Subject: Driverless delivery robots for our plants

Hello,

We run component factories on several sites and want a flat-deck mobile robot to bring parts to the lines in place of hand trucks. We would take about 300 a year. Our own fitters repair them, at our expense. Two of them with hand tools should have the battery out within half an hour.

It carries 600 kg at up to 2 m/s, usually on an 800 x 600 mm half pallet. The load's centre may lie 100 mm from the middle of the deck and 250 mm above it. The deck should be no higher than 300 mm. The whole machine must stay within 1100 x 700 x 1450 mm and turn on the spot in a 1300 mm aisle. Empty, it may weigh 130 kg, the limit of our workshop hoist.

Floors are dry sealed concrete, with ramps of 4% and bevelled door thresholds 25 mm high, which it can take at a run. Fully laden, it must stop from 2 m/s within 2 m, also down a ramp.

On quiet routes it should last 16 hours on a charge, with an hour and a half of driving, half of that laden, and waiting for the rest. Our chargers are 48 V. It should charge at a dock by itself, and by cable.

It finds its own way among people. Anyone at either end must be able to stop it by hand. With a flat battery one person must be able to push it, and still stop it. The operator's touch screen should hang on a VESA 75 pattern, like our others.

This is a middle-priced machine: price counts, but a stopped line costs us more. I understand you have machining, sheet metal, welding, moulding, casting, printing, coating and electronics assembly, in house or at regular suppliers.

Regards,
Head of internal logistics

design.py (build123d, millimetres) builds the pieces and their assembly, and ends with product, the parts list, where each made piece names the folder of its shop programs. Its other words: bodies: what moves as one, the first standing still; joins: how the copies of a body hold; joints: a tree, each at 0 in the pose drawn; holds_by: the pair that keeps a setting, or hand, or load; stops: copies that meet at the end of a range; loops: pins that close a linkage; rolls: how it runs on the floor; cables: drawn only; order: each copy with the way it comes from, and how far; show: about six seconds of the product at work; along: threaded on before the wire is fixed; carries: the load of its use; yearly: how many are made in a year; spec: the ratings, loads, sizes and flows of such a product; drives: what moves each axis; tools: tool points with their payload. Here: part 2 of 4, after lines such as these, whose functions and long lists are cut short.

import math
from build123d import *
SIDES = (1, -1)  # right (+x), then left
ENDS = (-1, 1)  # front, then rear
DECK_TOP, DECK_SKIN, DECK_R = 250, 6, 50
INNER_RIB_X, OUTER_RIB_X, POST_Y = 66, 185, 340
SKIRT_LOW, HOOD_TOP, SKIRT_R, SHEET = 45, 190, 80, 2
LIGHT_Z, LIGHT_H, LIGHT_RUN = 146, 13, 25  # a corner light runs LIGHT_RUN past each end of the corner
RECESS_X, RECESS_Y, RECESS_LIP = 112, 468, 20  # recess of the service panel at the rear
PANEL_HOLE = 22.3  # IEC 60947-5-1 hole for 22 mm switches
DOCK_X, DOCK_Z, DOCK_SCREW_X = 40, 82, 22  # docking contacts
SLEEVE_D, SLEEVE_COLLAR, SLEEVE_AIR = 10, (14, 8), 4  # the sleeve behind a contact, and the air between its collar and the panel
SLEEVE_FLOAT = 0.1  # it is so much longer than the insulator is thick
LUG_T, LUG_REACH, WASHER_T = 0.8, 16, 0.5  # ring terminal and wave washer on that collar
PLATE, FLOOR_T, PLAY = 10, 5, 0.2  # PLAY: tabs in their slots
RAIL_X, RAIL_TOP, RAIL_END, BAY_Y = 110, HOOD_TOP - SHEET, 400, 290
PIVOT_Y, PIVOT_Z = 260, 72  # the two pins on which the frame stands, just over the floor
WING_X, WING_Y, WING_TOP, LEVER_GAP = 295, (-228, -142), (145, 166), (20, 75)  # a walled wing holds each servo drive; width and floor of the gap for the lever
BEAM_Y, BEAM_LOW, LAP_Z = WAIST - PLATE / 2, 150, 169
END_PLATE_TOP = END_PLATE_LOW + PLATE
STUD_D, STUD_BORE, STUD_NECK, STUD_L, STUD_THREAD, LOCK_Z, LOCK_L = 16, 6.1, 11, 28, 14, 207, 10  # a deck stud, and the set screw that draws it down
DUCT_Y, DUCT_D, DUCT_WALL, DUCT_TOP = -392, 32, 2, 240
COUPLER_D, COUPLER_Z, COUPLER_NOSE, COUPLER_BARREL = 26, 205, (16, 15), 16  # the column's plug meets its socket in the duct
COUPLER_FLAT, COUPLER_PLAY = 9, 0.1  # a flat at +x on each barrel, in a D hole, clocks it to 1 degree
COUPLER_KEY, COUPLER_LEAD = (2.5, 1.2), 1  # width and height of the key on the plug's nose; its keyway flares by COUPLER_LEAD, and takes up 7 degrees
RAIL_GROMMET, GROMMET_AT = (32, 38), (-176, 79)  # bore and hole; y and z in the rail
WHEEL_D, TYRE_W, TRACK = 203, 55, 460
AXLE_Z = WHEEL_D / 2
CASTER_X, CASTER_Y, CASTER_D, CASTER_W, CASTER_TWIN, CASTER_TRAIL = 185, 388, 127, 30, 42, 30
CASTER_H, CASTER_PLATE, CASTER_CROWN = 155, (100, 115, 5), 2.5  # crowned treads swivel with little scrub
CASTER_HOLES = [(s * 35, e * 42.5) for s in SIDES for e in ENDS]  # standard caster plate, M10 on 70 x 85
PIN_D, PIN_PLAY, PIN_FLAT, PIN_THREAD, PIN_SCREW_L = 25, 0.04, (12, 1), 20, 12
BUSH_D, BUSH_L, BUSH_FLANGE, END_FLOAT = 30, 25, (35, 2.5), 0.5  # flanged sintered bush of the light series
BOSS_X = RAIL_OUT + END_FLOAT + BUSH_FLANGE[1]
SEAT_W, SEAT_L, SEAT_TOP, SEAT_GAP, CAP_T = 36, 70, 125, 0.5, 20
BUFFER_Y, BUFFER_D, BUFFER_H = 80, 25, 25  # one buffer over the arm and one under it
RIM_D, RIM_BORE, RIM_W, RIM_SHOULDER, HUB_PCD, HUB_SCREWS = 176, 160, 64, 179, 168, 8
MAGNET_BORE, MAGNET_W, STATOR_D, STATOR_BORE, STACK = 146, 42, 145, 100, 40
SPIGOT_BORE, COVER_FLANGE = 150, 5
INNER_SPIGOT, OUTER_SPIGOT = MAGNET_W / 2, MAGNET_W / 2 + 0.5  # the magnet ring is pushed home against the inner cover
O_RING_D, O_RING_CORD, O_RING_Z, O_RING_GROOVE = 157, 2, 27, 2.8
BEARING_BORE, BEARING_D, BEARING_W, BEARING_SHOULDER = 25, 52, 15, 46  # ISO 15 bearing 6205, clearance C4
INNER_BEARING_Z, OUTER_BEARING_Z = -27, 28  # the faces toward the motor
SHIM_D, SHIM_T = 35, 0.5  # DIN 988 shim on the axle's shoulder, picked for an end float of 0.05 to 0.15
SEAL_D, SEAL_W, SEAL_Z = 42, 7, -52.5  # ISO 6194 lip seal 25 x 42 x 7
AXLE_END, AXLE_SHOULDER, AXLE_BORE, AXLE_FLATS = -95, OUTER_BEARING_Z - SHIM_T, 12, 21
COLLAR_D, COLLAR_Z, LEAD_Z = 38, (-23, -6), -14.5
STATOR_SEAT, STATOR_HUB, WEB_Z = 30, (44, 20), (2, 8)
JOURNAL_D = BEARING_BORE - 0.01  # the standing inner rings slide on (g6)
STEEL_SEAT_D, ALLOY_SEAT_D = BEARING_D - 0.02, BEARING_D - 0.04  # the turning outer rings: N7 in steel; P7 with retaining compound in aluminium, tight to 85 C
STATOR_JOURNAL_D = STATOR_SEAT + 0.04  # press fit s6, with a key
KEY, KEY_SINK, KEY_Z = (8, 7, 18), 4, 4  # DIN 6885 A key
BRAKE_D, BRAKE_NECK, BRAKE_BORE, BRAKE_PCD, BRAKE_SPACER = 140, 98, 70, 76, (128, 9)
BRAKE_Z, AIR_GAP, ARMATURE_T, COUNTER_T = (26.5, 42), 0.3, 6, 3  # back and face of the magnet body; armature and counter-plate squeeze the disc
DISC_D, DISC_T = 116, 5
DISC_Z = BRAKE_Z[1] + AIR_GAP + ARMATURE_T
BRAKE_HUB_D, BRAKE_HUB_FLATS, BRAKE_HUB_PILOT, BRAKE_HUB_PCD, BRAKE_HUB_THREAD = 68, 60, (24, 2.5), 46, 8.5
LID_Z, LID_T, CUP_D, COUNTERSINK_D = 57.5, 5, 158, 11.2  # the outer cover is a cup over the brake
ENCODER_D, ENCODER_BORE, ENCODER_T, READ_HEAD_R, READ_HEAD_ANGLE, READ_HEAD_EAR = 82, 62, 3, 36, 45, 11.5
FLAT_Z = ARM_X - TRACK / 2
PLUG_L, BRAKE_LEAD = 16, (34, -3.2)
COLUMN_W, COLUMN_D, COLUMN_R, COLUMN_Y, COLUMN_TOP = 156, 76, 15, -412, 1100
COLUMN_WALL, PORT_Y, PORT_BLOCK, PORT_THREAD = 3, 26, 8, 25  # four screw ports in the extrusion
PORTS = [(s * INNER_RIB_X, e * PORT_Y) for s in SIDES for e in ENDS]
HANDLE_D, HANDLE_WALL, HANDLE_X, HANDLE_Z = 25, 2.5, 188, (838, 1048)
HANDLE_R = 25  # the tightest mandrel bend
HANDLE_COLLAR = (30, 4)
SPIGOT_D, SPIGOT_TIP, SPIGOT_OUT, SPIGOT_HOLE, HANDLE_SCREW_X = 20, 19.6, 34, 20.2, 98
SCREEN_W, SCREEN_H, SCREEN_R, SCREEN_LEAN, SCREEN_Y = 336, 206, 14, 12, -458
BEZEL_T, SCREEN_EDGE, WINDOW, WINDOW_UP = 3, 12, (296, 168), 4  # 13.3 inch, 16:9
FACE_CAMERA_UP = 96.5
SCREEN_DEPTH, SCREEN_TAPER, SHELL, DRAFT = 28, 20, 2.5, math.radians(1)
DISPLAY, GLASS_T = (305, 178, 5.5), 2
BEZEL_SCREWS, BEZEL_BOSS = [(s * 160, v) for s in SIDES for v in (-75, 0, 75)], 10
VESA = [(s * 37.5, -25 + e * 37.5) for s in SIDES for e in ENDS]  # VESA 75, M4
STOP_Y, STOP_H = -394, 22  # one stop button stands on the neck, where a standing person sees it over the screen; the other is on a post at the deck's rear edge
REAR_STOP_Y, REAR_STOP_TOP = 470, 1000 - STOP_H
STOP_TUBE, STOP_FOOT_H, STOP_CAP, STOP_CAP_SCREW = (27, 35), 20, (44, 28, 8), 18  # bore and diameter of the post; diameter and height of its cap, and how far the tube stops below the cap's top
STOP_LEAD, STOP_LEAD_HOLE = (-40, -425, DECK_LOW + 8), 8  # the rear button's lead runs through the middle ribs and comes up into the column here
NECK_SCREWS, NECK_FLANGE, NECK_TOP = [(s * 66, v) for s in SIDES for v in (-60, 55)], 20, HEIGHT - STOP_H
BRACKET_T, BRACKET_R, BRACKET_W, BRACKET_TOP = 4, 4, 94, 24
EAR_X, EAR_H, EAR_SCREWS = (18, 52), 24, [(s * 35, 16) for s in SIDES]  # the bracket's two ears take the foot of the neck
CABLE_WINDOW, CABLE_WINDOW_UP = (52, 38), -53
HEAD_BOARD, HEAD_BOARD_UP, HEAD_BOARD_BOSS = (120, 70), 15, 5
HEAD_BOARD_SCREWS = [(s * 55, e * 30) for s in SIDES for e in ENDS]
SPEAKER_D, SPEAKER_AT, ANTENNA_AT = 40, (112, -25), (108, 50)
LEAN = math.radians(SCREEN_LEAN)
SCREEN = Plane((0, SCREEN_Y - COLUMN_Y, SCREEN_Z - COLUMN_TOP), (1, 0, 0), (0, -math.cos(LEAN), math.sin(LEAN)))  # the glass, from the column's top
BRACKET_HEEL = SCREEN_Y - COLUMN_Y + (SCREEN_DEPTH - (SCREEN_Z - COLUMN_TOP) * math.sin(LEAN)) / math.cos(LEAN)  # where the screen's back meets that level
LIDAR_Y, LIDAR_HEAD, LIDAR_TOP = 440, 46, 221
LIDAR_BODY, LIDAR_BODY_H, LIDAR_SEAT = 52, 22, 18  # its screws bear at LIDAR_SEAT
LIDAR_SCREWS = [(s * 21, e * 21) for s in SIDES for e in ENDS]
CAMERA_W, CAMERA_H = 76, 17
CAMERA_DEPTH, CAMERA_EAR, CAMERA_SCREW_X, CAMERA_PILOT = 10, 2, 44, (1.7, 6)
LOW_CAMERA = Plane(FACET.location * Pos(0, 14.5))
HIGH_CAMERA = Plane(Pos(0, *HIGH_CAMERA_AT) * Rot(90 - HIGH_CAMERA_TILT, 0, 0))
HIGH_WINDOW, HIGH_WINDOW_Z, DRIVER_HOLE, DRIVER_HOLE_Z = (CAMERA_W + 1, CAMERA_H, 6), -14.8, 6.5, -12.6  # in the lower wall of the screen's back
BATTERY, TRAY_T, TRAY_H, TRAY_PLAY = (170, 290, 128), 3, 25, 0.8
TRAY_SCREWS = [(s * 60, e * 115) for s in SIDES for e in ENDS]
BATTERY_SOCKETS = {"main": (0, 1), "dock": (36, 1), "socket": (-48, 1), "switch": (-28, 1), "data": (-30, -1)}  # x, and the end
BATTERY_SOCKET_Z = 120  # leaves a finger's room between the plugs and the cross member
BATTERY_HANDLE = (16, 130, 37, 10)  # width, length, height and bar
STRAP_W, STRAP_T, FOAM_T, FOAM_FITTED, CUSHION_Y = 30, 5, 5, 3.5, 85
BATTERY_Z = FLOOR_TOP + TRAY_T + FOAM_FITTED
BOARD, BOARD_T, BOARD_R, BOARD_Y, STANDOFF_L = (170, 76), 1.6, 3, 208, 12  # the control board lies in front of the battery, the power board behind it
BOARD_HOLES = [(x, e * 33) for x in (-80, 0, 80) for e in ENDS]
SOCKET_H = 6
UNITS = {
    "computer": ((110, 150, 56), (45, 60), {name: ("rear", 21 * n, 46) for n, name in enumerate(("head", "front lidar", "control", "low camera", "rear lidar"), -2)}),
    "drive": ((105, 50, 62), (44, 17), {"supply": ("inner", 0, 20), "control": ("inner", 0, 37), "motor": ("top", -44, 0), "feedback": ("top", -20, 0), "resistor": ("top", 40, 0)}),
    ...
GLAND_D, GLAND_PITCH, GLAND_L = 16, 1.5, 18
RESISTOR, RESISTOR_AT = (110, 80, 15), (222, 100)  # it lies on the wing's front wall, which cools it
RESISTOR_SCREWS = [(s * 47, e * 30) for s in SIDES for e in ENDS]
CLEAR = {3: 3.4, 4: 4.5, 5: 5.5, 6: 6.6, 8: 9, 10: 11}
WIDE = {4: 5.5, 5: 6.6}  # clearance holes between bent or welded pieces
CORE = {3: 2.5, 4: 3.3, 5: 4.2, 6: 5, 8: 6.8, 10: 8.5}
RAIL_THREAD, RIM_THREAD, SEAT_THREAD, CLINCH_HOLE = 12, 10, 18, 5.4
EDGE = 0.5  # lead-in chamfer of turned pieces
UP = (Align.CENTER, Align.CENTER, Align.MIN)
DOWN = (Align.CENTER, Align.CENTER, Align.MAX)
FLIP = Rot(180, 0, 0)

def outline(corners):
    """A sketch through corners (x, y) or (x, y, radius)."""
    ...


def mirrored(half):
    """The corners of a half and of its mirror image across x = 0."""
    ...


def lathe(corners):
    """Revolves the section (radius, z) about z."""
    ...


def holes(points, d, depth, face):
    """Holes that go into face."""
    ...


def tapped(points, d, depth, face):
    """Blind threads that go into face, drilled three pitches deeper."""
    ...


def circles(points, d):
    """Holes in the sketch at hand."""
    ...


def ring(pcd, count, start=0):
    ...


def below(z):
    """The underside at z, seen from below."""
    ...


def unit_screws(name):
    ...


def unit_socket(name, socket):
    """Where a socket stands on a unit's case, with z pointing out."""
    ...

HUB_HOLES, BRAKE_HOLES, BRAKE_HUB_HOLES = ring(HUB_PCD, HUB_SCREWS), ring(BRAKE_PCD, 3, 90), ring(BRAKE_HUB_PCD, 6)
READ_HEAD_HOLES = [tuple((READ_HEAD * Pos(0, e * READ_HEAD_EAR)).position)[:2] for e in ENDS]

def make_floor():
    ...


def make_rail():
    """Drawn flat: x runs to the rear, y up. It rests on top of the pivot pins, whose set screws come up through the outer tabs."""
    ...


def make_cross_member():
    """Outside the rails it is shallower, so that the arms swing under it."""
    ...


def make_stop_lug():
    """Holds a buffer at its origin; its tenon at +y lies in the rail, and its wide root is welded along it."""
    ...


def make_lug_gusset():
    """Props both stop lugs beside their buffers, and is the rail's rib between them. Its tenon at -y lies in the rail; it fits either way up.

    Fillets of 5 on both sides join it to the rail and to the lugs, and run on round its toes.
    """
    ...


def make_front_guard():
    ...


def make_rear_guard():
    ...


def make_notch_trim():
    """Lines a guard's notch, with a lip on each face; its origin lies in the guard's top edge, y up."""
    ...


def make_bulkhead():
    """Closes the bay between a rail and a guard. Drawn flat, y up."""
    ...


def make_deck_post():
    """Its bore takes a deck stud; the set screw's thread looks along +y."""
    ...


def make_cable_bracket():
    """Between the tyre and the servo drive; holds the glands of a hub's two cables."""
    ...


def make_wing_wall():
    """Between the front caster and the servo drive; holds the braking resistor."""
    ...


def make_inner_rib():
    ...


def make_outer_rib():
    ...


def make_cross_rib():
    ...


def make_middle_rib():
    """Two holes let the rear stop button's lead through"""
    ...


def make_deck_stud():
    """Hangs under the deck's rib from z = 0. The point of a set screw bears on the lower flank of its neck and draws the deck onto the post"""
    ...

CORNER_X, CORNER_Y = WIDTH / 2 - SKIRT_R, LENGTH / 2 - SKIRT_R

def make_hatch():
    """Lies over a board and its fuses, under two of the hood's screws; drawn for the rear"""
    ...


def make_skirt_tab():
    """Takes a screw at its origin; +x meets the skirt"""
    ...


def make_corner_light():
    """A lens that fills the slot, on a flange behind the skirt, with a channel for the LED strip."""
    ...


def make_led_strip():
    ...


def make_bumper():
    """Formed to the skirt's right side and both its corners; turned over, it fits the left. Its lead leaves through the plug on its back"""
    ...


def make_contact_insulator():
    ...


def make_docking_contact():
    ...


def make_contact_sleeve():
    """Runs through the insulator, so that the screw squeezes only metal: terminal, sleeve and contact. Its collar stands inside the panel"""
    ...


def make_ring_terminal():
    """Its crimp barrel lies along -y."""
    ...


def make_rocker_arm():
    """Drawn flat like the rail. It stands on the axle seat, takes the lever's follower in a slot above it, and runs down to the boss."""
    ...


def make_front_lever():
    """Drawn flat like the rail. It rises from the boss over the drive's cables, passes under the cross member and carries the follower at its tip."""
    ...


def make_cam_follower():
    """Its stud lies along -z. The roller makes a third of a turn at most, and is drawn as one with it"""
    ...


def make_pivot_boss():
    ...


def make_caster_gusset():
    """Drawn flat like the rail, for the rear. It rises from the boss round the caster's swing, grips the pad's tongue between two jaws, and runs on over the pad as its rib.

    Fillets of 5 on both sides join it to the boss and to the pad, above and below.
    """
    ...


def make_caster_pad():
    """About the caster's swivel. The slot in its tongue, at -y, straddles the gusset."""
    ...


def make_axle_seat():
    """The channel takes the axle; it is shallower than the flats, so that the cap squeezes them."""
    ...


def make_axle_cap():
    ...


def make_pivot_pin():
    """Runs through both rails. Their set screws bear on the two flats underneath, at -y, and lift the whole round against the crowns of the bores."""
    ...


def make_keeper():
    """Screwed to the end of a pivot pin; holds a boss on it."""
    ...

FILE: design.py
def make_pivot_bush():
    r = BUSH_D / 2 + 0.02  # s7 in a reamed seat
    with BuildPart() as bush:
        lathe([(PIN_D / 2, BUSH_FLANGE[1] - BUSH_L), (r, BUSH_FLANGE[1] - BUSH_L), (r, 0), (BUSH_FLANGE[0] / 2, 0), (BUSH_FLANGE[0] / 2, BUSH_FLANGE[1]), (PIN_D / 2, BUSH_FLANGE[1])])
    return bush.part


def make_buffer():
    with BuildPart() as buffer:
        Cylinder(BUFFER_D / 2, BUFFER_H, align=DOWN)
        Cylinder(3, PLATE, align=UP)
    return buffer.part


# ================================================================ hub drive
def make_hub_axle():
    """Fixed. The leads come in through its bore and leave through the collar."""
    r, seat, collar, tip = JOURNAL_D / 2, STATOR_JOURNAL_D / 2, COLLAR_D / 2, OUTER_BEARING_Z + BEARING_W
    with BuildPart() as axle:
        lathe([(0, AXLE_END), (r - 1, AXLE_END), (r, AXLE_END + 1), (r, INNER_BEARING_Z), (16, INNER_BEARING_Z), (16, COLLAR_Z[0]), (collar - EDGE, COLLAR_Z[0]), (collar, COLLAR_Z[0] + EDGE),
               (collar, COLLAR_Z[1]), (seat, COLLAR_Z[1]), (seat, AXLE_SHOULDER - EDGE), (seat - EDGE, AXLE_SHOULDER), (r, AXLE_SHOULDER), (r, tip - 1), (r - 1, tip), (0, tip)])
        holes([(0, 0)], AXLE_BORE, LEAD_Z - AXLE_END + AXLE_BORE / 2, below(AXLE_END))
        holes([(0, 0)], AXLE_BORE, collar, Plane((collar, 0, LEAD_Z), z_dir=(1, 0, 0)))
        with Locations(*[(0, s * (AXLE_FLATS / 2 + 5), FLAT_Z) for s in SIDES]):
            Box(JOURNAL_D, 10, SEAT_W + PLAY, mode=Mode.SUBTRACT)
        with BuildSketch(Plane((STATOR_SEAT / 2 - KEY_SINK, 0, KEY_Z), (0, 0, 1), (1, 0, 0))):
            SlotOverall(KEY[2], KEY[0])
        extrude(amount=KEY[1], mode=Mode.SUBTRACT)
    return axle.part


def make_key():
    with BuildPart() as key:
        with BuildSketch():
            SlotOverall(KEY[2], KEY[0])
        extrude(amount=KEY[1])
    return key.part


def make_stator():
    """Lamination stack and end windings on a keyed carrier."""
    bore, hub, inner, outer, top = STATOR_SEAT / 2, STATOR_HUB[0] / 2, STATOR_BORE / 2, STATOR_D / 2, COLLAR_Z[1] + STATOR_HUB[1]
    winding = [(inner, STACK / 2), (inner + 3, STACK / 2), (inner + 3, STACK / 2 + 5, 3), (outer - 3, STACK / 2 + 5, 3), (outer - 3, STACK / 2), (outer - 1, STACK / 2), (outer, STACK / 2 - 1)]
    with BuildPart() as stator:
        lathe([(bore + EDGE, COLLAR_Z[1]), (bore, COLLAR_Z[1] + EDGE), (bore, top), (hub, top), (hub, WEB_Z[1]), (inner, WEB_Z[1]), *winding,
               *[(c[0], -c[1], *c[2:]) for c in reversed(winding)], (inner, WEB_Z[0]), (hub, WEB_Z[0]), (hub, COLLAR_Z[1])])
        Box(bore - KEY_SINK + KEY[1] + 0.3, KEY[0], 2 * top, align=(Align.MIN, Align.CENTER, Align.CENTER), mode=Mode.SUBTRACT)
        web = Plane.XY.offset(WEB_Z[1])
        holes(BRAKE_HOLES, CLEAR[6], WEB_Z[1] - WEB_Z[0], web)
        holes(READ_HEAD_HOLES, 3, WEB_Z[1] - WEB_Z[0], web)
        holes([BRAKE_LEAD], 6, WEB_Z[1] - WEB_Z[0], web)
    return stator.part


def make_magnet_ring():
    with BuildPart() as rotor:
        Cylinder(RIM_BORE / 2 - 0.05, MAGNET_W)
        Cylinder(MAGNET_BORE / 2, MAGNET_W, mode=Mode.SUBTRACT)
        chamfer(rotor.edges().filter_by(GeomType.CIRCLE), 1)
    return rotor.part


def make_rim():
    """The tyre is pushed on against the shoulder."""
    bore, r, half, shoulder = RIM_BORE / 2, RIM_D / 2, RIM_W / 2, RIM_SHOULDER / 2
    with BuildPart() as rim:
        lathe([(bore, 1 - half), (bore + EDGE, -half), (shoulder - EDGE, -half), (shoulder, EDGE - half), (shoulder, -TYRE_W / 2), (r, -TYRE_W / 2),
               (r, half - EDGE), (r - EDGE, half), (bore + EDGE, half), (bore, half - 1)])
        for face in (Plane.XY.offset(half), below(-half)):
            tapped(HUB_HOLES, 4, RIM_THREAD, face)
    return rim.part


def make_tyre():
    r, bore, half = WHEEL_D / 2, RIM_D / 2 + 0.05, TYRE_W / 2
    grooves = [corner for z in (-12, 12) for corner in ((r, z - 1.5), (r - 2, z - 1), (r - 2, z + 1), (r, z + 1.5))]
    with BuildPart() as tyre:
        lathe([(bore, -half), (r, -half, 5), *grooves, (r, half, 5), (bore, half)])
    return tyre.part


def cover_edge(end):
    """Section of a hub cover's spigot, O-ring groove and flange, from inside to outside."""
    r, root, face = RIM_BORE / 2 - 0.03, O_RING_D / 2, RIM_W / 2
    groove = (O_RING_Z - O_RING_GROOVE / 2, O_RING_Z + O_RING_GROOVE / 2)
    return [(SPIGOT_BORE / 2, end), (r - EDGE, end), (r, end + EDGE), (r, groove[0]), (root, groove[0]), (root, groove[1]), (r, groove[1]), (r, face),
            (RIM_D / 2, face), (RIM_D / 2, face + COVER_FLANGE - EDGE), (RIM_D / 2 - EDGE, face + COVER_FLANGE)]


def make_outer_cover():
    """A cup over the brake; the pocket in its lid centres the brake hub."""
    flange, top, cup, pilot, pocket = RIM_W / 2 + COVER_FLANGE, LID_Z + LID_T, CUP_D / 2, BRAKE_HUB_PILOT[0] / 2, LID_Z + BRAKE_HUB_PILOT[1] + 0.5
    with BuildPart() as lid:
        lathe([*cover_edge(OUTER_SPIGOT), (cup, flange), (cup, top - 2), (cup - 2, top), (0, top), (0, pocket), (pilot, pocket), (pilot, LID_Z + EDGE), (pilot + EDGE, LID_Z),
               (SPIGOT_BORE / 2 - 2, LID_Z), (SPIGOT_BORE / 2, LID_Z - 2)])
        holes(HUB_HOLES, CLEAR[4], COVER_FLANGE, Plane.XY.offset(flange))
        with Locations(*[(x, y, top) for x, y in BRAKE_HUB_HOLES]):
            CounterSinkHole(CLEAR[5] / 2, COUNTERSINK_D / 2, LID_T, 90)
    return lid.part


def make_brake_hub():
    """Steel. It holds the outer bearing, and its four flats carry the brake disc."""
    r, seat, shoulder, pilot = BRAKE_HUB_D / 2, STEEL_SEAT_D / 2, BEARING_SHOULDER / 2, BRAKE_HUB_PILOT[0] / 2 - 0.02
    floor, tip = OUTER_BEARING_Z + BEARING_W, LID_Z + BRAKE_HUB_PILOT[1]
    with BuildPart() as carrier:
        lathe([(seat + EDGE, OUTER_BEARING_Z), (r - 1, OUTER_BEARING_Z), (r, OUTER_BEARING_Z + 1), (r, LID_Z), (pilot, LID_Z), (pilot, tip - EDGE), (pilot - EDGE, tip), (0, tip),
               (0, floor + 1), (shoulder, floor + 1), (shoulder, floor), (seat, floor), (seat, OUTER_BEARING_Z + EDGE)])
        Box(BRAKE_HUB_FLATS, BRAKE_HUB_FLATS, tip, align=UP, mode=Mode.INTERSECT)
        tapped(BRAKE_HUB_HOLES, 5, BRAKE_HUB_THREAD, Plane.XY.offset(LID_Z))
    return carrier.part


def make_inner_cover():
    seat, floor, flange, recess = ALLOY_SEAT_D / 2, INNER_BEARING_Z - BEARING_W, -RIM_W / 2 - COVER_FLANGE, INNER_BEARING_Z - 1
    seal, shoulder = SEAL_D / 2, BEARING_SHOULDER / 2
    with BuildPart() as lid:
        lathe([*[(r, -z) for r, z in cover_edge(INNER_SPIGOT)], (44, flange), (29, SEAL_Z), (seal + EDGE, SEAL_Z), (seal, SEAL_Z + 1), (seal, SEAL_Z + SEAL_W), (seal - 3, SEAL_Z + SEAL_W),
               (seal - 3, floor - 1), (shoulder, floor - 1), (shoulder, floor), (seat, floor), (seat, recess - EDGE), (seat + EDGE, recess), (ENCODER_D / 2 + 0.05, recess),
               (ENCODER_D / 2 + 0.05, INNER_BEARING_Z), (SPIGOT_BORE / 2, INNER_BEARING_Z)])
        holes(HUB_HOLES, CLEAR[4], COVER_FLANGE, below(flange))
    return lid.part


def tube(bore, d, length, edge=0):
    """A plain ring on z = 0, with its edges broken by edge."""
    with BuildPart() as part:
        Cylinder(d / 2, length, align=UP)
        Cylinder(bore / 2, length, align=UP, mode=Mode.SUBTRACT)
        if edge:
            chamfer(part.edges().filter_by(GeomType.CIRCLE), edge)
    return part.part


def make_bearing_inner():
    return tube(BEARING_BORE, 33.6, BEARING_W, 0.3)


def make_bearing_outer():
    return tube(33.8, BEARING_D, BEARING_W, 0.3)


def make_shim():
    return tube(BEARING_BORE + 0.1, SHIM_D, SHIM_T)


def make_lip_seal():
    with BuildPart() as seal:
        lathe([(JOURNAL_D / 2, 0.5), (BEARING_BORE / 2 + 1, 0), (SEAL_D / 2, 0), (SEAL_D / 2, SEAL_W - 0.5), (SEAL_D / 2 - 0.5, SEAL_W), (SEAL_D / 2 - 2, SEAL_W), (SEAL_D / 2 - 2, 2),
               (BEARING_BORE / 2 + 2, 2), (BEARING_BORE / 2 + 2, 5), (JOURNAL_D / 2, 5)])
    return seal.part


def make_o_ring():
    with BuildPart() as seal:
        Torus((O_RING_D + O_RING_CORD) / 2, O_RING_CORD / 2)
    return seal.part


def make_encoder_ring():
    return tube(ENCODER_BORE, ENCODER_D, ENCODER_T)


def make_read_head():
    with BuildPart() as head:
        Box(12, 14, WEB_Z[0] - (INNER_BEARING_Z + ENCODER_T), align=DOWN)
        Box(10, 2 * READ_HEAD_EAR + 8, 3, align=DOWN)
        holes([(0, e * READ_HEAD_EAR) for e in ENDS], CLEAR[3], 3, Plane.XY)
    return head.part


def make_brake_body():
    """Magnet body, armature and counter-plate. With no current, springs in the body push the armature across the air gap and squeeze the disc against the counter-plate."""
    (back, face), pilot, neck, bore, r = BRAKE_Z, STATOR_HUB[0] / 2 + 0.05, BRAKE_NECK / 2, BRAKE_BORE / 2, BRAKE_D / 2
    with BuildPart() as brake:
        lathe([(pilot + EDGE, WEB_Z[1]), (neck, WEB_Z[1]), (neck, back), (r, back), (r, face), (bore, face), (bore, back), (pilot, back), (pilot, WEB_Z[1] + EDGE)])
        with Locations(*[(x, y, face) for x, y in ring(BRAKE_SPACER[0], 3, 30)]):
            Cylinder(BRAKE_SPACER[1] / 2, DISC_Z + DISC_T - face, align=UP)
        for z, thickness in ((face + AIR_GAP, ARMATURE_T), (DISC_Z + DISC_T, COUNTER_T)):
            with Locations((0, 0, z)):
                add(tube(BRAKE_BORE, BRAKE_D, thickness))
        holes([(x, -y) for x, y in BRAKE_HOLES], 6, 12, below(WEB_Z[1]))
    return brake.part


def make_brake_disc():
    """Lined on both faces; it slides on the flats of the brake hub."""
    with BuildSketch() as bore:
        Circle(BRAKE_HUB_D / 2 + 0.3)
        Rectangle(BRAKE_HUB_FLATS + PLAY, BRAKE_HUB_FLATS + PLAY, mode=Mode.INTERSECT)
    with BuildPart() as disc:
        with BuildSketch(Plane.XY.offset(DISC_Z + 0.03)):
            Circle(DISC_D / 2)
            add(bore.sketch, mode=Mode.SUBTRACT)
        extrude(amount=DISC_T - 0.06)
        chamfer(disc.faces().sort_by(Axis.Z)[-1].inner_wires()[0].edges(), 1)
    return disc.part


def make_hub_plug():
    """Seals the axle's bore; its two outlets point along -x."""
    with BuildPart() as plug:
        Cylinder(AXLE_BORE / 2 - 0.05, 10, align=UP)
        Cylinder(11, PLUG_L, align=DOWN)
        with Locations((-8, 0, 0)):
            Box(16, 20, PLUG_L - 2, align=DOWN)
    return plug.part


# ================================================================ twin caster: a bought unit, about the floor under its swivel
def make_caster_plate():
    with BuildPart() as plate:
        with BuildSketch(Plane.XY.offset(CASTER_H)):
            RectangleRounded(*CASTER_PLATE[:2], 8)
            circles(CASTER_HOLES, CLEAR[10])
        extrude(amount=-CASTER_PLATE[2])
        lathe([(0, CASTER_H - 1), (40, CASTER_H - 1), (40, CASTER_H - 12), (15, CASTER_H - 12), (15, CASTER_H - 21), (0, CASTER_H - 21)])
    return plate.part


def make_caster_fork():
    crown, leg, reach = CASTER_H - 24, (CASTER_TWIN - CASTER_W) / 2 - 0.5, (CASTER_TWIN + CASTER_W) / 2
    with BuildPart() as fork:
        lathe([(0, crown), (43, crown, 3), (43, crown + 11.9), (15.05, crown + 11.9), (15.05, crown + 2.5), (0, crown + 2.5)])
        extrude(Plane.YZ * outline([(-40, crown), (-CASTER_TRAIL - 24, CASTER_D / 2 - 20, 16), (-CASTER_TRAIL + 16, CASTER_D / 2 - 20, 16), (36, crown)]), leg, both=True)
        with Locations(Pos(0, -CASTER_TRAIL, CASTER_D / 2) * Rot(0, 90, 0)):
            Cylinder(10, 2 * reach - 4)
            with Locations(*[(0, 0, s * (reach - 3.5)) for s in SIDES]):
                Cylinder(14, 4)
    return fork.part


def make_caster_wheel():
    r, half = CASTER_D / 2, CASTER_W / 2
    side = [(r - CASTER_CROWN, half - 2), (r - CASTER_CROWN - 2, half), (50, half), (46, half - 6), (30, half - 6), (26, half), (15, half), (15, half - 6), (10.05, half - 6)]
    section = side + [(x, -z) for x, z in reversed(side)]
    with BuildPart() as wheel:
        with BuildSketch(Plane.XZ):
            with BuildLine():
                Polyline(section)
                ThreePointArc(section[-1], (r, 0), section[0])
            make_face()
        revolve(axis=Axis.Z)
    return wheel.part


# ================================================================ column and handles
def column_section():
    """Corners of the extrusion's outside and of its hollow, which leaves a block round each screw port."""
    x, y = COLUMN_W / 2, COLUMN_D / 2
    bx, by = INNER_RIB_X - PORT_BLOCK, PORT_Y - PORT_BLOCK
    quarter = [(bx, COLUMN_WALL - y, 3), (bx, -by, 6), (x - COLUMN_WALL, -by, 3)]
    return mirrored([(x, -y, COLUMN_R), (x, y, COLUMN_R)]), mirrored(quarter + [(c[0], -c[1], c[2]) for c in reversed(quarter)])


def make_column():
    outside, hollow = column_section()
    length = COLUMN_TOP - DECK_TOP
    with BuildPart() as column:
        with BuildSketch():
            add(outline(outside))
            add(outline(hollow), mode=Mode.SUBTRACT)
            circles(PORTS, CORE[8])
        extrude(amount=length)
        for face in (Plane.XY.offset(length), below(0)):
            holes(PORTS, 8, PORT_THREAD, face)
        holes([(0, z - DECK_TOP) for z in HANDLE_Z], SPIGOT_HOLE, COLUMN_W, Plane.YZ.offset(COLUMN_W / 2))
    return column.part


HANDLE_ROOT = COLUMN_W / 2 + HANDLE_COLLAR[1]
HANDLE_SPAN = HANDLE_Z[1] - HANDLE_Z[0]


def make_handle():
    """About the column's axis, halfway between its two legs."""
    half = HANDLE_SPAN / 2
    with BuildPart() as handle:
        with BuildLine(Plane.XZ):
            FilletPolyline((HANDLE_ROOT, -half), (HANDLE_X, -half), (HANDLE_X, half), (HANDLE_ROOT, half), radius=HANDLE_R)
        with BuildSketch(Plane((HANDLE_ROOT, 0, -half), z_dir=(1, 0, 0))):
            Circle(HANDLE_D / 2)
            circles([(0, 0)], HANDLE_D - 2 * HANDLE_WALL)
        sweep()
        holes([(HANDLE_SCREW_X, e * half) for e in ENDS], WIDE[5], HANDLE_D / 2, Plane((0, HANDLE_D / 2, 0), (1, 0, 0), (0, 1, 0)))  # at the back
    return handle.part


def make_handle_spigot():
    """Runs through the column into both handles"""
    half, tip = COLUMN_W / 2, SPIGOT_TIP / 2
    end = [(SPIGOT_D / 2, half), (tip, half + 1), (tip, half + SPIGOT_OUT - 1), (tip - 1, half + SPIGOT_OUT), (0, half + SPIGOT_OUT)]
    with BuildPart() as spigot:
        lathe(end + [(r, -z) for r, z in reversed(end)])
        holes([(0, e * HANDLE_SCREW_X) for e in ENDS], 5, SPIGOT_D, Plane.XZ.offset(SPIGOT_D / 2))
    return spigot.part


def make_handle_collar():
    bore, (d, h) = SPIGOT_HOLE / 2, HANDLE_COLLAR
    with BuildPart() as collar:
        lathe([(bore, 0), (d / 2, 0), (d / 2, 1), (HANDLE_D / 2, h), (bore, h)])
    return collar.part


# ================================================================ rear stop post
def make_stop_foot():
    """Screwed from below through the deck's inner ribs"""
    with BuildPart() as foot:
        with BuildSketch():
            RectangleRounded(COLUMN_W, STOP_CAP[0], 10)
            circles([(0, 0)], STOP_LEAD_HOLE + 2)
            circles([(s * INNER_RIB_X, 0) for s in SIDES], 8)
        extrude(amount=STOP_FOOT_H)
    return foot.part


def make_stop_post():
    """Two threads near its top take the cap's screws"""
    bore, d = STOP_TUBE
    length = REAR_STOP_TOP - STOP_CAP[2] - DECK_TOP - STOP_FOOT_H
    with BuildPart() as post:
        add(tube(bore, d, length))
        holes([(0, length + STOP_CAP[2] - STOP_CAP_SCREW)], 4, d, Plane.YZ.offset(d / 2))
    return post.part


def make_stop_cap():
    """A cup over the post's end, with room for the button's nut; the button stands on z = 0"""
    (d, h, sunk), bore, seat, well = STOP_CAP, PANEL_HOLE / 2, (STOP_TUBE[1] + PLAY) / 2, 15.5
    with BuildPart() as cap:
        lathe([(bore, 0), (d / 2 - 1, 0), (d / 2, -1), (d / 2, -h), (seat, -h), (seat, -sunk), (well, -sunk), (well, -SHEET), (bore, -SHEET)])
        holes([(0, -STOP_CAP_SCREW)], CLEAR[4], d, Plane.YZ.offset(d / 2))
    return cap.part


# ================================================================ head
BRACKET_SETBACK = (BRACKET_R + BRACKET_T) * math.tan(math.radians(90 + SCREEN_LEAN) / 2)
BRACKET_WEB = BRACKET_TOP - SCREEN.to_local_coords(Vector(0, BRACKET_HEEL, 0)).Y
EAR_Y = COLUMN_D / 2 - SHEET
EAR_ROOT = EAR_Y - BRACKET_R - BRACKET_T


def bracket_foot():
    """The sketch of the bracket's flat foot, up to where the bends start."""
    x, y, root = COLUMN_W / 2 - COLUMN_WALL, COLUMN_D / 2 - COLUMN_WALL, BRACKET_HEEL + BRACKET_SETBACK
    web, r, (inner, outer) = BRACKET_W / 2, COLUMN_R - COLUMN_WALL, EAR_X
    with BuildSketch() as sketch:
        add(outline(mirrored([(web, root), (web, root + 4, 1.5), (web + 4, root + 4, 1.5), (web + 4, -y), (x, -y, 3), (x, y, r), (outer + 4, y, 2),
                              (outer + 4, EAR_ROOT - 4, 1.5), (outer, EAR_ROOT - 4, 1.5), (outer, EAR_ROOT), (inner, EAR_ROOT), (inner, 6, 8)])))
        circles(PORTS, CLEAR[8])
    return sketch.sketch


def make_screen_bracket():
    """Bolts to the column's screw ports and carries the screen; the neck, screwed to its ears and to the screen, stays it"""
    t, along, back = BRACKET_T, Vector(math.sin(LEAN), math.cos(LEAN)), Vector(math.cos(LEAN), -math.sin(LEAN))
    heel, root = Vector(BRACKET_HEEL, 0), BRACKET_HEEL + BRACKET_SETBACK
    top, knee = heel + along * BRACKET_WEB, Vector(BRACKET_HEEL + t * math.tan(math.radians(90 + SCREEN_LEAN) / 2), t)
    section = [(root + 2, 0), (root + 2, t), (knee.X, knee.Y, BRACKET_R), tuple(top + back * t)[:2], tuple(top)[:2], (heel.X, 0, BRACKET_R + t)]
    ear = [(EAR_ROOT - 2, 0), (EAR_Y, 0, BRACKET_R + t), (EAR_Y, EAR_H), (EAR_Y - t, EAR_H), (EAR_Y - t, t, BRACKET_R), (EAR_ROOT - 2, t)]
    web = SCREEN.offset(-SCREEN_DEPTH)
    with BuildPart() as bracket:
        extrude(bracket_foot(), t)
        extrude(Plane.YZ * outline(section), BRACKET_W / 2, both=True)
        for s in SIDES:
            extrude(Plane.YZ.offset(s * EAR_X[0]) * outline(ear), EAR_X[1] - EAR_X[0], dir=(s, 0, 0))
        holes(EAR_SCREWS, 4, t, Plane.XZ.offset(t - EAR_Y))
        holes(VESA, 4, t, web)
        with BuildSketch(web):
            with Locations((0, CABLE_WINDOW_UP)):
                RectangleRounded(*CABLE_WINDOW, 8)
        extrude(amount=-t, mode=Mode.SUBTRACT)
    return bracket.part


NECK_H, NECK_JOINT = NECK_TOP - COLUMN_TOP, SCREEN.offset(-SCREEN_DEPTH)
NECK_FLANGE_TOP = NECK_H - SHEET - 1.5


def neck_edge(z, behind):
    """The y at height z of a plane that lies so far behind the screen's back."""
    return BRACKET_HEEL + z * math.tan(LEAN) + behind / math.cos(LEAN)


def make_neck():
    """A U of sheet that carries the column's shape on behind the screen; two flanges take the screen's back"""
    x, y, t = COLUMN_W / 2, COLUMN_D / 2, SHEET
    low, high = (NECK_JOINT.to_local_coords(Vector(0, neck_edge(z, 2 * t), z)).Y for z in (0, NECK_FLANGE_TOP))
    flange = [(x, -2 * t - 1), (x, 0, 2 * t), (x - NECK_FLANGE, 0), (x - NECK_FLANGE, -t), (x - t, -t, t), (x - t, -2 * t - 1)]
    with BuildPart() as neck:
        extrude(outline(mirrored([(x, y, COLUMN_R), (x, -y), (x - t, -y), (x - t, y - t, COLUMN_R - t)])), NECK_H, dir=(0, 0, 1))
        split(bisect_by=NECK_JOINT.offset(-2 * t), keep=Keep.BOTTOM)
        for s in SIDES:
            extrude(NECK_JOINT.location * Pos(0, low) * Plane.XZ.location * outline([(s * c[0], *c[1:]) for c in flange]), high - low, dir=NECK_JOINT.y_dir)
        holes(NECK_SCREWS, CLINCH_HOLE, t, NECK_JOINT)
        holes(EAR_SCREWS, WIDE[4], t, Plane.XZ.offset(-EAR_Y))
    return neck.part


def make_neck_lid():
    """Closes the neck and carries the upper stop button"""
    inset = SHEET + PLAY / 2
    with BuildPart() as lid:
        with BuildSketch():
            add(outline(mirrored([(COLUMN_W / 2 - inset, neck_edge(NECK_H, PLAY), SHEET), (COLUMN_W / 2 - inset, COLUMN_D / 2 - inset, COLUMN_R - inset)])))
            circles([(0, STOP_Y - COLUMN_Y)], PANEL_HOLE)
        extrude(amount=SHEET)
    return lid.part


def posts(points, z, height, d, mode=Mode.ADD):
    """Drafted posts that stand on z and end, height further up or down, at the diameter d."""
    with Locations(*[Pos(x, y, z) * (Pos() if height > 0 else FLIP) for x, y in points]):
        Cone(d / 2 + abs(height) * math.tan(DRAFT), d / 2, abs(height), align=UP, mode=mode)


def make_screen_bezel():
    """The glass lies in z = 0, and y runs up the screen."""
    with BuildPart() as bezel:
        with BuildSketch():
            RectangleRounded(SCREEN_W, SCREEN_H, SCREEN_R)
        extrude(amount=-BEZEL_T)
        fillet(bezel.edges().group_by(Axis.Z)[-1], 2)
        with BuildSketch(Plane.XY.offset(-BEZEL_T)):  # lip that centres the back
            for inset, mode in ((SHELL + 0.3, Mode.ADD), (SHELL + 1.8, Mode.SUBTRACT)):
                RectangleRounded(SCREEN_W - 2 * inset, SCREEN_H - 2 * inset, SCREEN_R - inset, mode=mode)
            Rectangle(110, SCREEN_H, mode=Mode.SUBTRACT)
        extrude(amount=-2)
        posts(BEZEL_SCREWS, -BEZEL_T, BEZEL_T - BEZEL_BOSS, 7.6)
        with Locations((0, WINDOW_UP)):
            Box(*WINDOW, BEZEL_T, align=DOWN, mode=Mode.SUBTRACT)
        with Locations((0, WINDOW_UP, -GLASS_T)):
            Box(DISPLAY[0] + 0.8, DISPLAY[1] + 0.8, BEZEL_T - GLASS_T, align=DOWN, mode=Mode.SUBTRACT)
        holes([(0, FACE_CAMERA_UP)], 4.4, BEZEL_T, Plane.XY)
        holes(BEZEL_SCREWS, 4, 6.5, below(-BEZEL_BOSS))
    return bezel.part


def screen_tub(wall):
    """The back's outside, or with wall the room in it: drafted at the edge, then sloping in at the sides and the top."""
    with BuildPart() as tub:
        for z, taper in ((-BEZEL_T, 0), (-SCREEN_EDGE + wall / 2, 0), (wall - SCREEN_DEPTH, SCREEN_TAPER - wall / 2)):
            inset = wall + (-BEZEL_T - z) * math.tan(DRAFT)
            with BuildSketch(Plane.XY.offset(z)):
                with Locations((0, -taper / 2)):
                    RectangleRounded(SCREEN_W - 2 * (inset + taper), SCREEN_H - 2 * inset - taper, SCREEN_R - wall)
        loft(ruled=True)
    return tub.part

def camera_openings():
    """The sketch of the high camera's window and of the two holes for the driver, on the lower edge of the screen's back."""
    with BuildSketch(Plane.XZ.offset(SCREEN_H / 2)) as sketch:
        with Locations((0, HIGH_WINDOW_Z)):
            RectangleRounded(*HIGH_WINDOW)
        with Locations(*[(s * CAMERA_SCREW_X, DRIVER_HOLE_Z) for s in SIDES]):
            Circle(DRIVER_HOLE / 2)
    return sketch.sketch


def make_screen_back():
    """In the bezel's coordinates"""
    inside, outside, hollow = SHELL - SCREEN_DEPTH, screen_tub(0), screen_tub(SHELL)
    floor, speakers = Plane.XY.offset(inside), [(s * SPEAKER_AT[0], SPEAKER_AT[1]) for s in SIDES]
    board = [(x, HEAD_BOARD_UP + v) for x, v in HEAD_BOARD_SCREWS]
    ears = HIGH_CAMERA.offset(-CAMERA_DEPTH - CAMERA_EAR)
    with BuildPart() as ribs:  # the camera's ears lie on them
        with BuildSketch(floor):
            with Locations(*[(s * CAMERA_SCREW_X, ears.origin.Y + 2) for s in SIDES]):
                Rectangle(4.4, 14)
        extrude(amount=11.5, taper=math.degrees(DRAFT))
        split(bisect_by=ears, keep=Keep.BOTTOM)
    with BuildPart() as room:
        add(hollow)
        posts(BEZEL_SCREWS, -SCREEN_DEPTH, SCREEN_DEPTH - BEZEL_BOSS, 11.6, Mode.SUBTRACT)
    with BuildPart() as back:
        add(outside)
        add(room.part, mode=Mode.SUBTRACT)
        posts(board, inside, HEAD_BOARD_BOSS, 5.6)
        add(ribs.part)
        with BuildSketch(floor):  # seats of the speakers
            with Locations(*speakers):
                Circle(SPEAKER_D / 2 + 1.8)
            circles(speakers, SPEAKER_D + 0.6)
        extrude(amount=2.5)
        with BuildSketch(floor):  # cable window and sound slots
            with Locations((0, CABLE_WINDOW_UP)):
                RectangleRounded(*CABLE_WINDOW, 8)
            with Locations(*speakers):
                with GridLocations(0, 5, 1, 5):
                    SlotOverall(24, 2.5)
        extrude(amount=-SHELL, mode=Mode.SUBTRACT)
        extrude(camera_openings(), -SHELL - 1, mode=Mode.SUBTRACT)
        holes([(s * CAMERA_SCREW_X, 0) for s in SIDES], *CAMERA_PILOT, ears)
        holes(VESA + NECK_SCREWS, CLEAR[4], SHELL, floor)
        holes(board, 1.7, 5.5, floor.offset(HEAD_BOARD_BOSS))
        holes(BEZEL_SCREWS, CLEAR[3], SHELL, Plane.XY.offset(-BEZEL_BOSS))
        posts(BEZEL_SCREWS, -SCREEN_DEPTH, SCREEN_DEPTH - BEZEL_BOSS - SHELL, 6.5, Mode.SUBTRACT)
    return back.part


def make_display():
    with BuildPart() as display:
        Box(WINDOW[0] - 0.6, WINDOW[1] - 0.6, GLASS_T, align=DOWN)
        with Locations((0, 0, -GLASS_T)):
            Box(*DISPLAY, align=DOWN)
    return display.part


def make_face_camera():
    with BuildPart() as camera:
        Box(24, 6, 2, align=DOWN)
        Cylinder(2, BEZEL_T - 0.5, align=UP)
    return camera.part


def make_display_computer():
    with BuildPart() as computer:
        with BuildSketch():
            RectangleRounded(*HEAD_BOARD, 3)
            circles(HEAD_BOARD_SCREWS, 2.7)
        extrude(amount=BOARD_T)
        Box(HEAD_BOARD[0] - 22, HEAD_BOARD[1] - 6, 9, align=UP)
    return computer.part


def make_speaker():
    with BuildPart() as speaker:
        lathe([(0, 2), (SPEAKER_D / 2 - 3, 2), (SPEAKER_D / 2 - 3, 0), (SPEAKER_D / 2, 0), (SPEAKER_D / 2, 4), (11, 7), (11, 12), (0, 12)])
    return speaker.part


def make_antenna():
    with BuildPart() as antenna:
        Box(45, 12, 1, align=UP)
    return antenna.part


# ================================================================ sensors and electrics
def make_depth_camera():
    """Looks along +z from its window in z = 0."""
    with BuildPart() as camera:
        with BuildSketch():
            SlotOverall(CAMERA_W, CAMERA_H)
        extrude(amount=-CAMERA_DEPTH)
        with BuildSketch(Plane.XY.offset(-CAMERA_DEPTH)):
            SlotOverall(2 * CAMERA_SCREW_X + 10, CAMERA_H - 3)
            circles([(s * CAMERA_SCREW_X, 0) for s in SIDES], 2.4)
        extrude(amount=-CAMERA_EAR)
    return camera.part


def make_lidar():
    with BuildPart() as lidar:
        with BuildSketch():
            RectangleRounded(LIDAR_BODY, LIDAR_BODY, 4)
        extrude(amount=LIDAR_BODY_H)
        top, r = LIDAR_TOP - END_PLATE_TOP, LIDAR_HEAD / 2
        lathe([(0, LIDAR_BODY_H), (r, LIDAR_BODY_H), (r, LIDAR_BODY_H + 8), (r - 1, LIDAR_BODY_H + 9), (r - 2, top, 2), (0, top)])
        with Locations(*[(x, y, LIDAR_BODY_H) for x, y in LIDAR_SCREWS]):
            CounterBoreHole(CLEAR[3] / 2, 3.1, LIDAR_BODY_H - LIDAR_SEAT, LIDAR_BODY_H)
    return lidar.part


def make_battery():
    """With a carrying handle on top and its sockets at the ends"""
    top, (width, length, height, grip) = BATTERY[2], BATTERY_HANDLE
    with BuildPart() as battery:
        Box(*BATTERY, align=UP)
        fillet(battery.edges(), 5)
        with BuildSketch(Plane.YZ):
            add(outline(mirrored([(length / 2, top), (length / 2, top + height, 6 + grip)])))
            add(outline(mirrored([(length / 2 - grip, top), (length / 2 - grip, top + height - grip, 6)])), mode=Mode.SUBTRACT)
        extrude(amount=width / 2, both=True)
        with Locations(*[Pos(x, e * BATTERY[1] / 2, BATTERY_SOCKET_Z - BATTERY_Z) * Rot(-90 * e, 0, 0) for x, e in BATTERY_SOCKETS.values()]):
            Cylinder(8, SOCKET_H, align=UP)
    return battery.part


TRAY_X, TRAY_Y = BATTERY[0] / 2 + TRAY_PLAY, BATTERY[1] / 2 + TRAY_PLAY
TRAY_CORNER = 8  # each flange stops this far short of its neighbour


def make_battery_tray():
    """A base with four flanges"""
    t = TRAY_T
    with BuildPart() as tray:
        for plane, half, run in ((Plane.XZ, TRAY_X, TRAY_Y), (Plane.YZ, TRAY_Y, TRAY_X)):
            extrude(plane * outline(mirrored([(half + t, 0, 2 * t), (half + t, TRAY_H), (half, TRAY_H), (half, t, t)])), run - TRAY_CORNER, both=True)
        holes(TRAY_SCREWS, CLEAR[4], t, Plane.XY.offset(t))
    return tray.part


def make_battery_strap():
    with BuildPart() as strap:
        with BuildSketch():
            RectangleRounded(2 * RAIL_X + 18, STRAP_W, 5)
            circles([(s * RAIL_X, 0) for s in SIDES], WIDE[5])
        extrude(amount=STRAP_T)
    return strap.part


def make_foam_pad():
    """Two lie under the battery and two under its straps, which squeeze them"""
    with BuildPart() as pad:
        with BuildSketch():
            RectangleRounded(BATTERY[0] - 20, STRAP_W - 4, 3)
        extrude(amount=FOAM_T)
    return pad.part


def bare_board():
    with BuildPart() as board:
        with BuildSketch():
            RectangleRounded(*BOARD, BOARD_R)
            circles(BOARD_HOLES, 3.2)
        extrude(amount=BOARD_T)
    return board.part


def make_control_board():
    return bare_board()


def make_power_board():
    return bare_board()


def cased_unit(name, fins=0):
    """A bought unit in its case, with its sockets, and four threads in its base."""
    (w, l, h), _, sockets = UNITS[name]
    with BuildPart() as unit:
        with BuildSketch():
            RectangleRounded(w, l, 4)
        extrude(amount=h)
        if fins:
            with Locations((0, 0, h)):
                with GridLocations(8, 0, fins, 1):
                    Box(5, l - 50 if l > 100 else l, 8, align=DOWN, mode=Mode.SUBTRACT)
        with Locations(*[unit_socket(name, socket) for socket in sockets]):
            Cylinder(7, SOCKET_H, align=UP)
        holes(unit_screws(name), 4, 8, below(0))
    return unit.part


def make_computer():
    return cased_unit("computer", 12)


def make_servo_drive():
    return cased_unit("drive")


def make_contactor():
    return cased_unit("contactor")


def make_reserve_pack():
    return cased_unit("reserve")


def make_converter():
    return cased_unit("converter", 8)


def make_safety_relay():
    return cased_unit("relay")


def make_braking_resistor():
    with BuildPart() as resistor:
        with BuildSketch():
            RectangleRounded(*RESISTOR[:2], 3)
        extrude(amount=RESISTOR[2])
        holes(RESISTOR_SCREWS, 4, 8, below(0))
    return resistor.part


def make_cable_gland():
    with BuildPart() as gland:
        with BuildSketch():
            RegularPolygon(9.5, 6, major_radius=False)
        extrude(amount=4)
        lathe([(0, -7), (GLAND_D / 2, -7), (GLAND_D / 2, 0), (9, 0), (9, GLAND_L, 4), (0, GLAND_L)])
        Cylinder(3.75, 2 * GLAND_L, mode=Mode.SUBTRACT)
    return gland.part


def grommet(bore, hole, wall):
    """For a wall that stands on z = 0; the small lip at the top goes through the hole."""
    r = hole / 2
    with BuildPart() as part:
        lathe([(bore / 2, -2, 0.8), (r + 3, -2, 0.8), (r + 3, 0), (r, 0), (r, wall), (r + 0.8, wall), (r - 0.5, wall + 2), (bore / 2, wall + 2, 0.8)])
    return part.part


SWITCH_DEPTH = 36


def panel_part(head):
    """A 22 mm threaded barrel behind z = 0, under a head of that section."""
    with BuildPart() as part:
        lathe([(0, -SWITCH_DEPTH), (10, -SWITCH_DEPTH), (10, -14), (11, -13), (11, 0), *head])
    return part.part


def make_stop_button():
    return panel_part([(14.5, 0), (14.5, 7), (10, 7), (10, 12), (20, 12), (20, STOP_H - 3, 3), (12, STOP_H), (0, STOP_H)])


def make_power_switch():
    return panel_part([(12.5, 0), (12.5, 1), (11, 2.5), (9, 2.5), (9, 2), (0, 2)])


def make_release_switch():
    with BuildPart() as switch:
        add(panel_part([(13.5, 0), (13.5, 6), (0, 6)]))
        Box(5, 20, 17, align=UP)
    return switch.part


def make_charge_socket():
    return panel_part([(14, 0), (14, 12, 2), (0, 12)])


def coupler_half(reach, end):
    """A flange on z = 0 with a 22 mm threaded barrel behind it, flat at +x, and a body that ends at reach in that section."""
    r = COUPLER_D / 2
    with BuildPart() as part:
        lathe([(0, -COUPLER_BARREL), (10, -COUPLER_BARREL), (11, 1 - COUPLER_BARREL), (11, 0), (r, 0), (r, 4), (r - 2, 6), (r - 2, reach), *end])
        with Locations((COUPLER_FLAT + r / 2, 0, 0)):
            Box(r, COUPLER_D, COUPLER_BARREL, align=DOWN, mode=Mode.SUBTRACT)
    return part.part


def make_column_socket():
    mouth, bore, half = COUPLER_Z - END_PLATE_TOP, COUPLER_NOSE[0] / 2 + COUPLER_PLAY, COUPLER_KEY[0] / 2 + COUPLER_PLAY
    floor = mouth - COUPLER_NOSE[1]
    with BuildPart() as socket:
        add(coupler_half(mouth, [(bore + 2, mouth), (bore, mouth - 2), (bore, floor), (0, floor)]))
        extrude(Plane.YZ * outline(mirrored([(half, floor), (half, mouth - 5), (half + COUPLER_LEAD, mouth - 2), (half + COUPLER_LEAD, mouth)])), bore + COUPLER_KEY[1], dir=(1, 0, 0), mode=Mode.SUBTRACT)
    return socket.part


def make_column_plug():
    """It stops 2 short of the socket's mouth and floor, so that the deck lands on its posts."""
    shoulder, r, half = DECK_TOP - DECK_SKIN - COUPLER_Z - 2, COUPLER_NOSE[0] / 2, COUPLER_KEY[0] / 2
    tip = shoulder + COUPLER_NOSE[1]
    with BuildPart() as plug:
        add(coupler_half(shoulder, [(r, shoulder), (r, tip - 2), (r - 2, tip), (0, tip)]))
        extrude(Plane.YZ * outline(mirrored([(half, shoulder), (half, tip - 4), (half / 2, tip - 2)])), r + COUPLER_KEY[1], dir=(1, 0, 0))
    return plug.part


# ================================================================ fasteners
def screw(head, d, length, key):
    """A head of that section on a shank along -z, with a hexagon socket."""
    top = max(c[1] for c in head)
    with BuildPart() as part:
        lathe([(0, -length), (0.4 * d, -length), (d / 2, 0.1 * d - length), (d / 2, 0), *head, (0, top)])
        with BuildSketch(Plane.XY.offset(top)):
            RegularPolygon(key / 2, 6, major_radius=False)
        extrude(amount=-0.55 * top, mode=Mode.SUBTRACT)
    return part.part


def cap_screw(d, length):
    """ISO 4762."""
    across, key = {3: (5.5, 2.5), 4: (7, 3), 5: (8.5, 4), 6: (10, 5), 8: (13, 6)}[d]
    return screw([(across / 2, 0), (across / 2, 0.9 * d), (across / 2 - 0.1 * d, d)], d, length, key)


def button_screw(d, length):
    """ISO 7380."""
    across, key = {3: (5.7, 2), 4: (7.6, 2.5), 5: (9.5, 3), 8: (14, 5)}[d]
    return screw([(across / 2, 0), (across / 2, 0.08 * d), (0.42 * across, 0.3 * d), (0.62 * key + 0.1, 0.55 * d)], d, length, key)


def hexagon_screw(d, length, across, height):
    """ISO 4017."""
    with BuildPart() as part:
        with BuildSketch():
            RegularPolygon(across / 2, 6, major_radius=False)
        extrude(amount=height)
        lathe([(0, -length), (0.44 * d, -length), (d / 2, 0.06 * d - length), (d / 2, 0), (0, 0)])
    return part.part


def countersunk_screw(length):
    """ISO 10642 M5; its top lies in z = 0."""
    head = COUNTERSINK_D / 2
    with BuildPart() as part:
        lathe([(0, -length), (2, -length), (2.5, 0.5 - length), (2.5, 2.5 - head), (head, 0), (0, 0)])
        with BuildSketch():
            RegularPolygon(1.5, 6, major_radius=False)
        extrude(amount=-1.9, mode=Mode.SUBTRACT)
    return part.part


def set_screw(d, length, point):
    """ISO 4026, or with a small point ISO 4027; its top lies in z = 0."""
    with BuildPart() as part:
        lathe([(0, -length), (point / 2, -length), (d / 2, (d - point) / 2 - length), (d / 2, 0), (0, 0)])
        with BuildSketch():
            RegularPolygon(d / 4, 6, major_radius=False)
        extrude(amount=-0.45 * d, mode=Mode.SUBTRACT)
    return part.part


def tapping_screw(d, length):
    with BuildPart() as part:
        lathe([(0, -length), (0.1 * d, -length), (d / 2, 0.8 * d - length), (d / 2, 0), (0.95 * d, 0), (0.95 * d, 0.48 * d), (0.62 * d, 0.83 * d), (0, 0.83 * d)])
    return part.part


def nut(d, across, height, collar=0):
    with BuildPart() as part:
        with BuildSketch():
            RegularPolygon(across / 2, 6, major_radius=False)
        extrude(amount=height)
        if collar:
            Cylinder(0.47 * across, collar, align=UP)
        Cylinder(d / 2, height + collar, align=UP, mode=Mode.SUBTRACT)
    return part.part


def make_clinch_nut():
    with BuildPart() as part:
        lathe([(2, -0.9), (2.7, -0.9), (2.7, 0), (3.95, 0), (3.95, 2), (2, 2)])
    return part.part


def make_stud():
    with BuildPart() as part:
        Cylinder(1.5, 10, align=UP)
    return part.part


def make_insert():
    with BuildPart() as part:
        lathe([(1.5, -4), (2, -4), (2, 0), (1.5, 0)])
    return part.part


# ================================================================ places
def hub(s):
    return Plane((s * TRACK / 2, 0, AXLE_Z), (0, s, 0), (s, 0, 0)).location


def upright(x, thickness):
    """A flat piece along the robot, its middle at x."""
    return Pos(x - thickness / 2) * Plane.YZ.location


def outward(s, x, y, z):
    """z points out to that side, y stays up."""
    return Plane((s * x, y, z), (0, s, 0), (s, 0, 0)).location


def turned(s):
    """Half a turn for the left side, or the front end."""
    return Rot(0, 0, 90 - 90 * s)


COLUMN_HEAD = Pos(0, COLUMN_Y, COLUMN_TOP)
HEAD = COLUMN_HEAD * SCREEN.location
BACK_FLOOR = HEAD * Pos(0, 0, SHELL - SCREEN_DEPTH)
CASTERS = [(s * CASTER_X, e * CASTER_Y) for e in ENDS for s in SIDES]
BOSSES = [outward(s, BOSS_X, e * PIVOT_Y, PIVOT_Z) for e in ENDS for s in SIDES]
CORNERS = [Pos(s * CORNER_X, e * CORNER_Y, LIGHT_Z) * Rot(0, 0, math.degrees(math.atan2(e, s)) - 90) for e in ENDS for s in SIDES]
CAMERAS = [LOW_CAMERA.location, HEAD * HIGH_CAMERA.location]


def on_panel(x, z, out=0):
    """On the service panel's outer face; z points to the rear."""
    return Pos(x, RECESS_Y + SHEET + out, z) * Rot(-90, 0, 0)


def across(s, y):
    """A wing's wall, from y to the rear, on that side."""
    return Pos(0, y + FLOOR_T * (s > 0)) * turned(s) * Plane.XZ.location


STOPS = [Pos(0, STOP_Y, NECK_TOP), Pos(0, REAR_STOP_Y, REAR_STOP_TOP)]
TERMINALS = [on_panel(s * DOCK_X, DOCK_Z, -SLEEVE_FLOAT - SLEEVE_COLLAR[1]) * Rot(0, 180, 0) for s in SIDES]
RESISTORS = [Pos(s * RESISTOR_AT[0], WING_Y[0] + FLOOR_T, RESISTOR_AT[1]) * Rot(-90, 0, 0) for s in SIDES]
COLUMN_SOCKET, COLUMN_PLUG = Pos(0, DUCT_Y, END_PLATE_TOP), Pos(0, DUCT_Y, DECK_TOP - DECK_SKIN) * FLIP

if __name__ == "__main__":
    rail, cross_member, stop_lug, deck_post, front_guard, rear_guard = make_rail(), make_cross_member(), make_stop_lug(), make_deck_post(), make_front_guard(), make_rear_guard()
    bulkhead, wing_wall, lug_gusset, cross_rib, middle_rib, deck_stud = make_bulkhead(), make_wing_wall(), make_lug_gusset(), make_cross_rib(), make_middle_rib(), make_deck_stud()
    inner_rib, outer_rib, hatch, skirt_tab, corner_light, led_strip = make_inner_rib(), make_outer_rib(), make_hatch(), make_skirt_tab(), make_corner_light(), make_led_strip()
    arm, boss, pad, seat, cap, pin, keeper, bush, buffer = make_rocker_arm(), make_pivot_boss(), make_caster_pad(), make_axle_seat(), make_axle_cap(), make_pivot_pin(), make_keeper(), make_pivot_bush(), make_buffer()
    lever, gusset, follower, brake_hub = make_front_lever(), make_caster_gusset(), make_cam_follower(), make_brake_hub()
    sleeve, terminal, notch_trim, bumper = make_contact_sleeve(), make_ring_terminal(), make_notch_trim(), make_bumper()
    axle, key, stator, magnet_ring, rim, tyre, outer_cover, inner_cover = make_hub_axle(), make_key(), make_stator(), make_magnet_ring(), make_rim(), make_tyre(), make_outer_cover(), make_inner_cover()
    bearing_inner, bearing_outer, shim, lip_seal, o_ring, hub_plug = make_bearing_inner(), make_bearing_outer(), make_shim(), make_lip_seal(), make_o_ring(), make_hub_plug()
    encoder_ring, read_head, brake_body, brake_disc = make_encoder_ring(), make_read_head(), make_brake_body(), make_brake_disc()
    caster_plate, caster_fork, caster_wheel = make_caster_plate(), make_caster_fork(), make_caster_wheel()
    handle, spigot, collar, speaker, antenna = make_handle(), make_handle_spigot(), make_handle_collar(), make_speaker(), make_antenna()
    camera, lidar, strap, foam_pad, servo_drive, resistor = make_depth_camera(), make_lidar(), make_battery_strap(), make_foam_pad(), make_servo_drive(), make_braking_resistor()
    insulator, contact, stop_button, cable_bracket, gland = make_contact_insulator(), make_docking_contact(), make_stop_button(), make_cable_bracket(), make_cable_gland()
    clinch_nut, stud, insert, standoff = make_clinch_nut(), make_stud(), make_insert(), tube(3, 4.2, STANDOFF_L)
    lock_nut, panel_nut, follower_nut, rail_grommet = nut(3, 5.5, 2.4, 4), nut(22, 25, 3), nut(10, 16, 8.4), grommet(*RAIL_GROMMET, PLATE)
    tapping, caster_screw, lid_screw = tapping_screw(2.2, 6.5), hexagon_screw(10, 16, 16, 6.4), countersunk_screw(12)
    pin_screw, lock_screw, wave_washer = set_screw(5, PIN_SCREW_L, 3.8), set_screw(8, LOCK_L, 2), tube(5.3, 10, WASHER_T)
    socket = {size: cap_screw(*size) for size in ((3, 8), (3, 25), (4, 12), (5, 30), (6, 16), (6, 40), (8, 20), (8, 35))}
    button = {size: button_screw(*size) for size in ((3, 6), (3, 8), (4, 8), (4, 10), (5, 10), (5, 12), (5, 16), (8, 45))}
    BEARING_Z = (INNER_BEARING_Z - BEARING_W, OUTER_BEARING_Z)

    assembly = Compound(children=[
        Pos(0, 0, SKIRT_LOW) * make_floor(),  # Floor-1
        *[upright(s * RAIL_X, PLATE) * rail for s in SIDES],  # Rail
        *[Pos(0, e * BEAM_Y + PLATE / 2) * Plane.XZ.location * cross_member for e in ENDS],  # Cross member
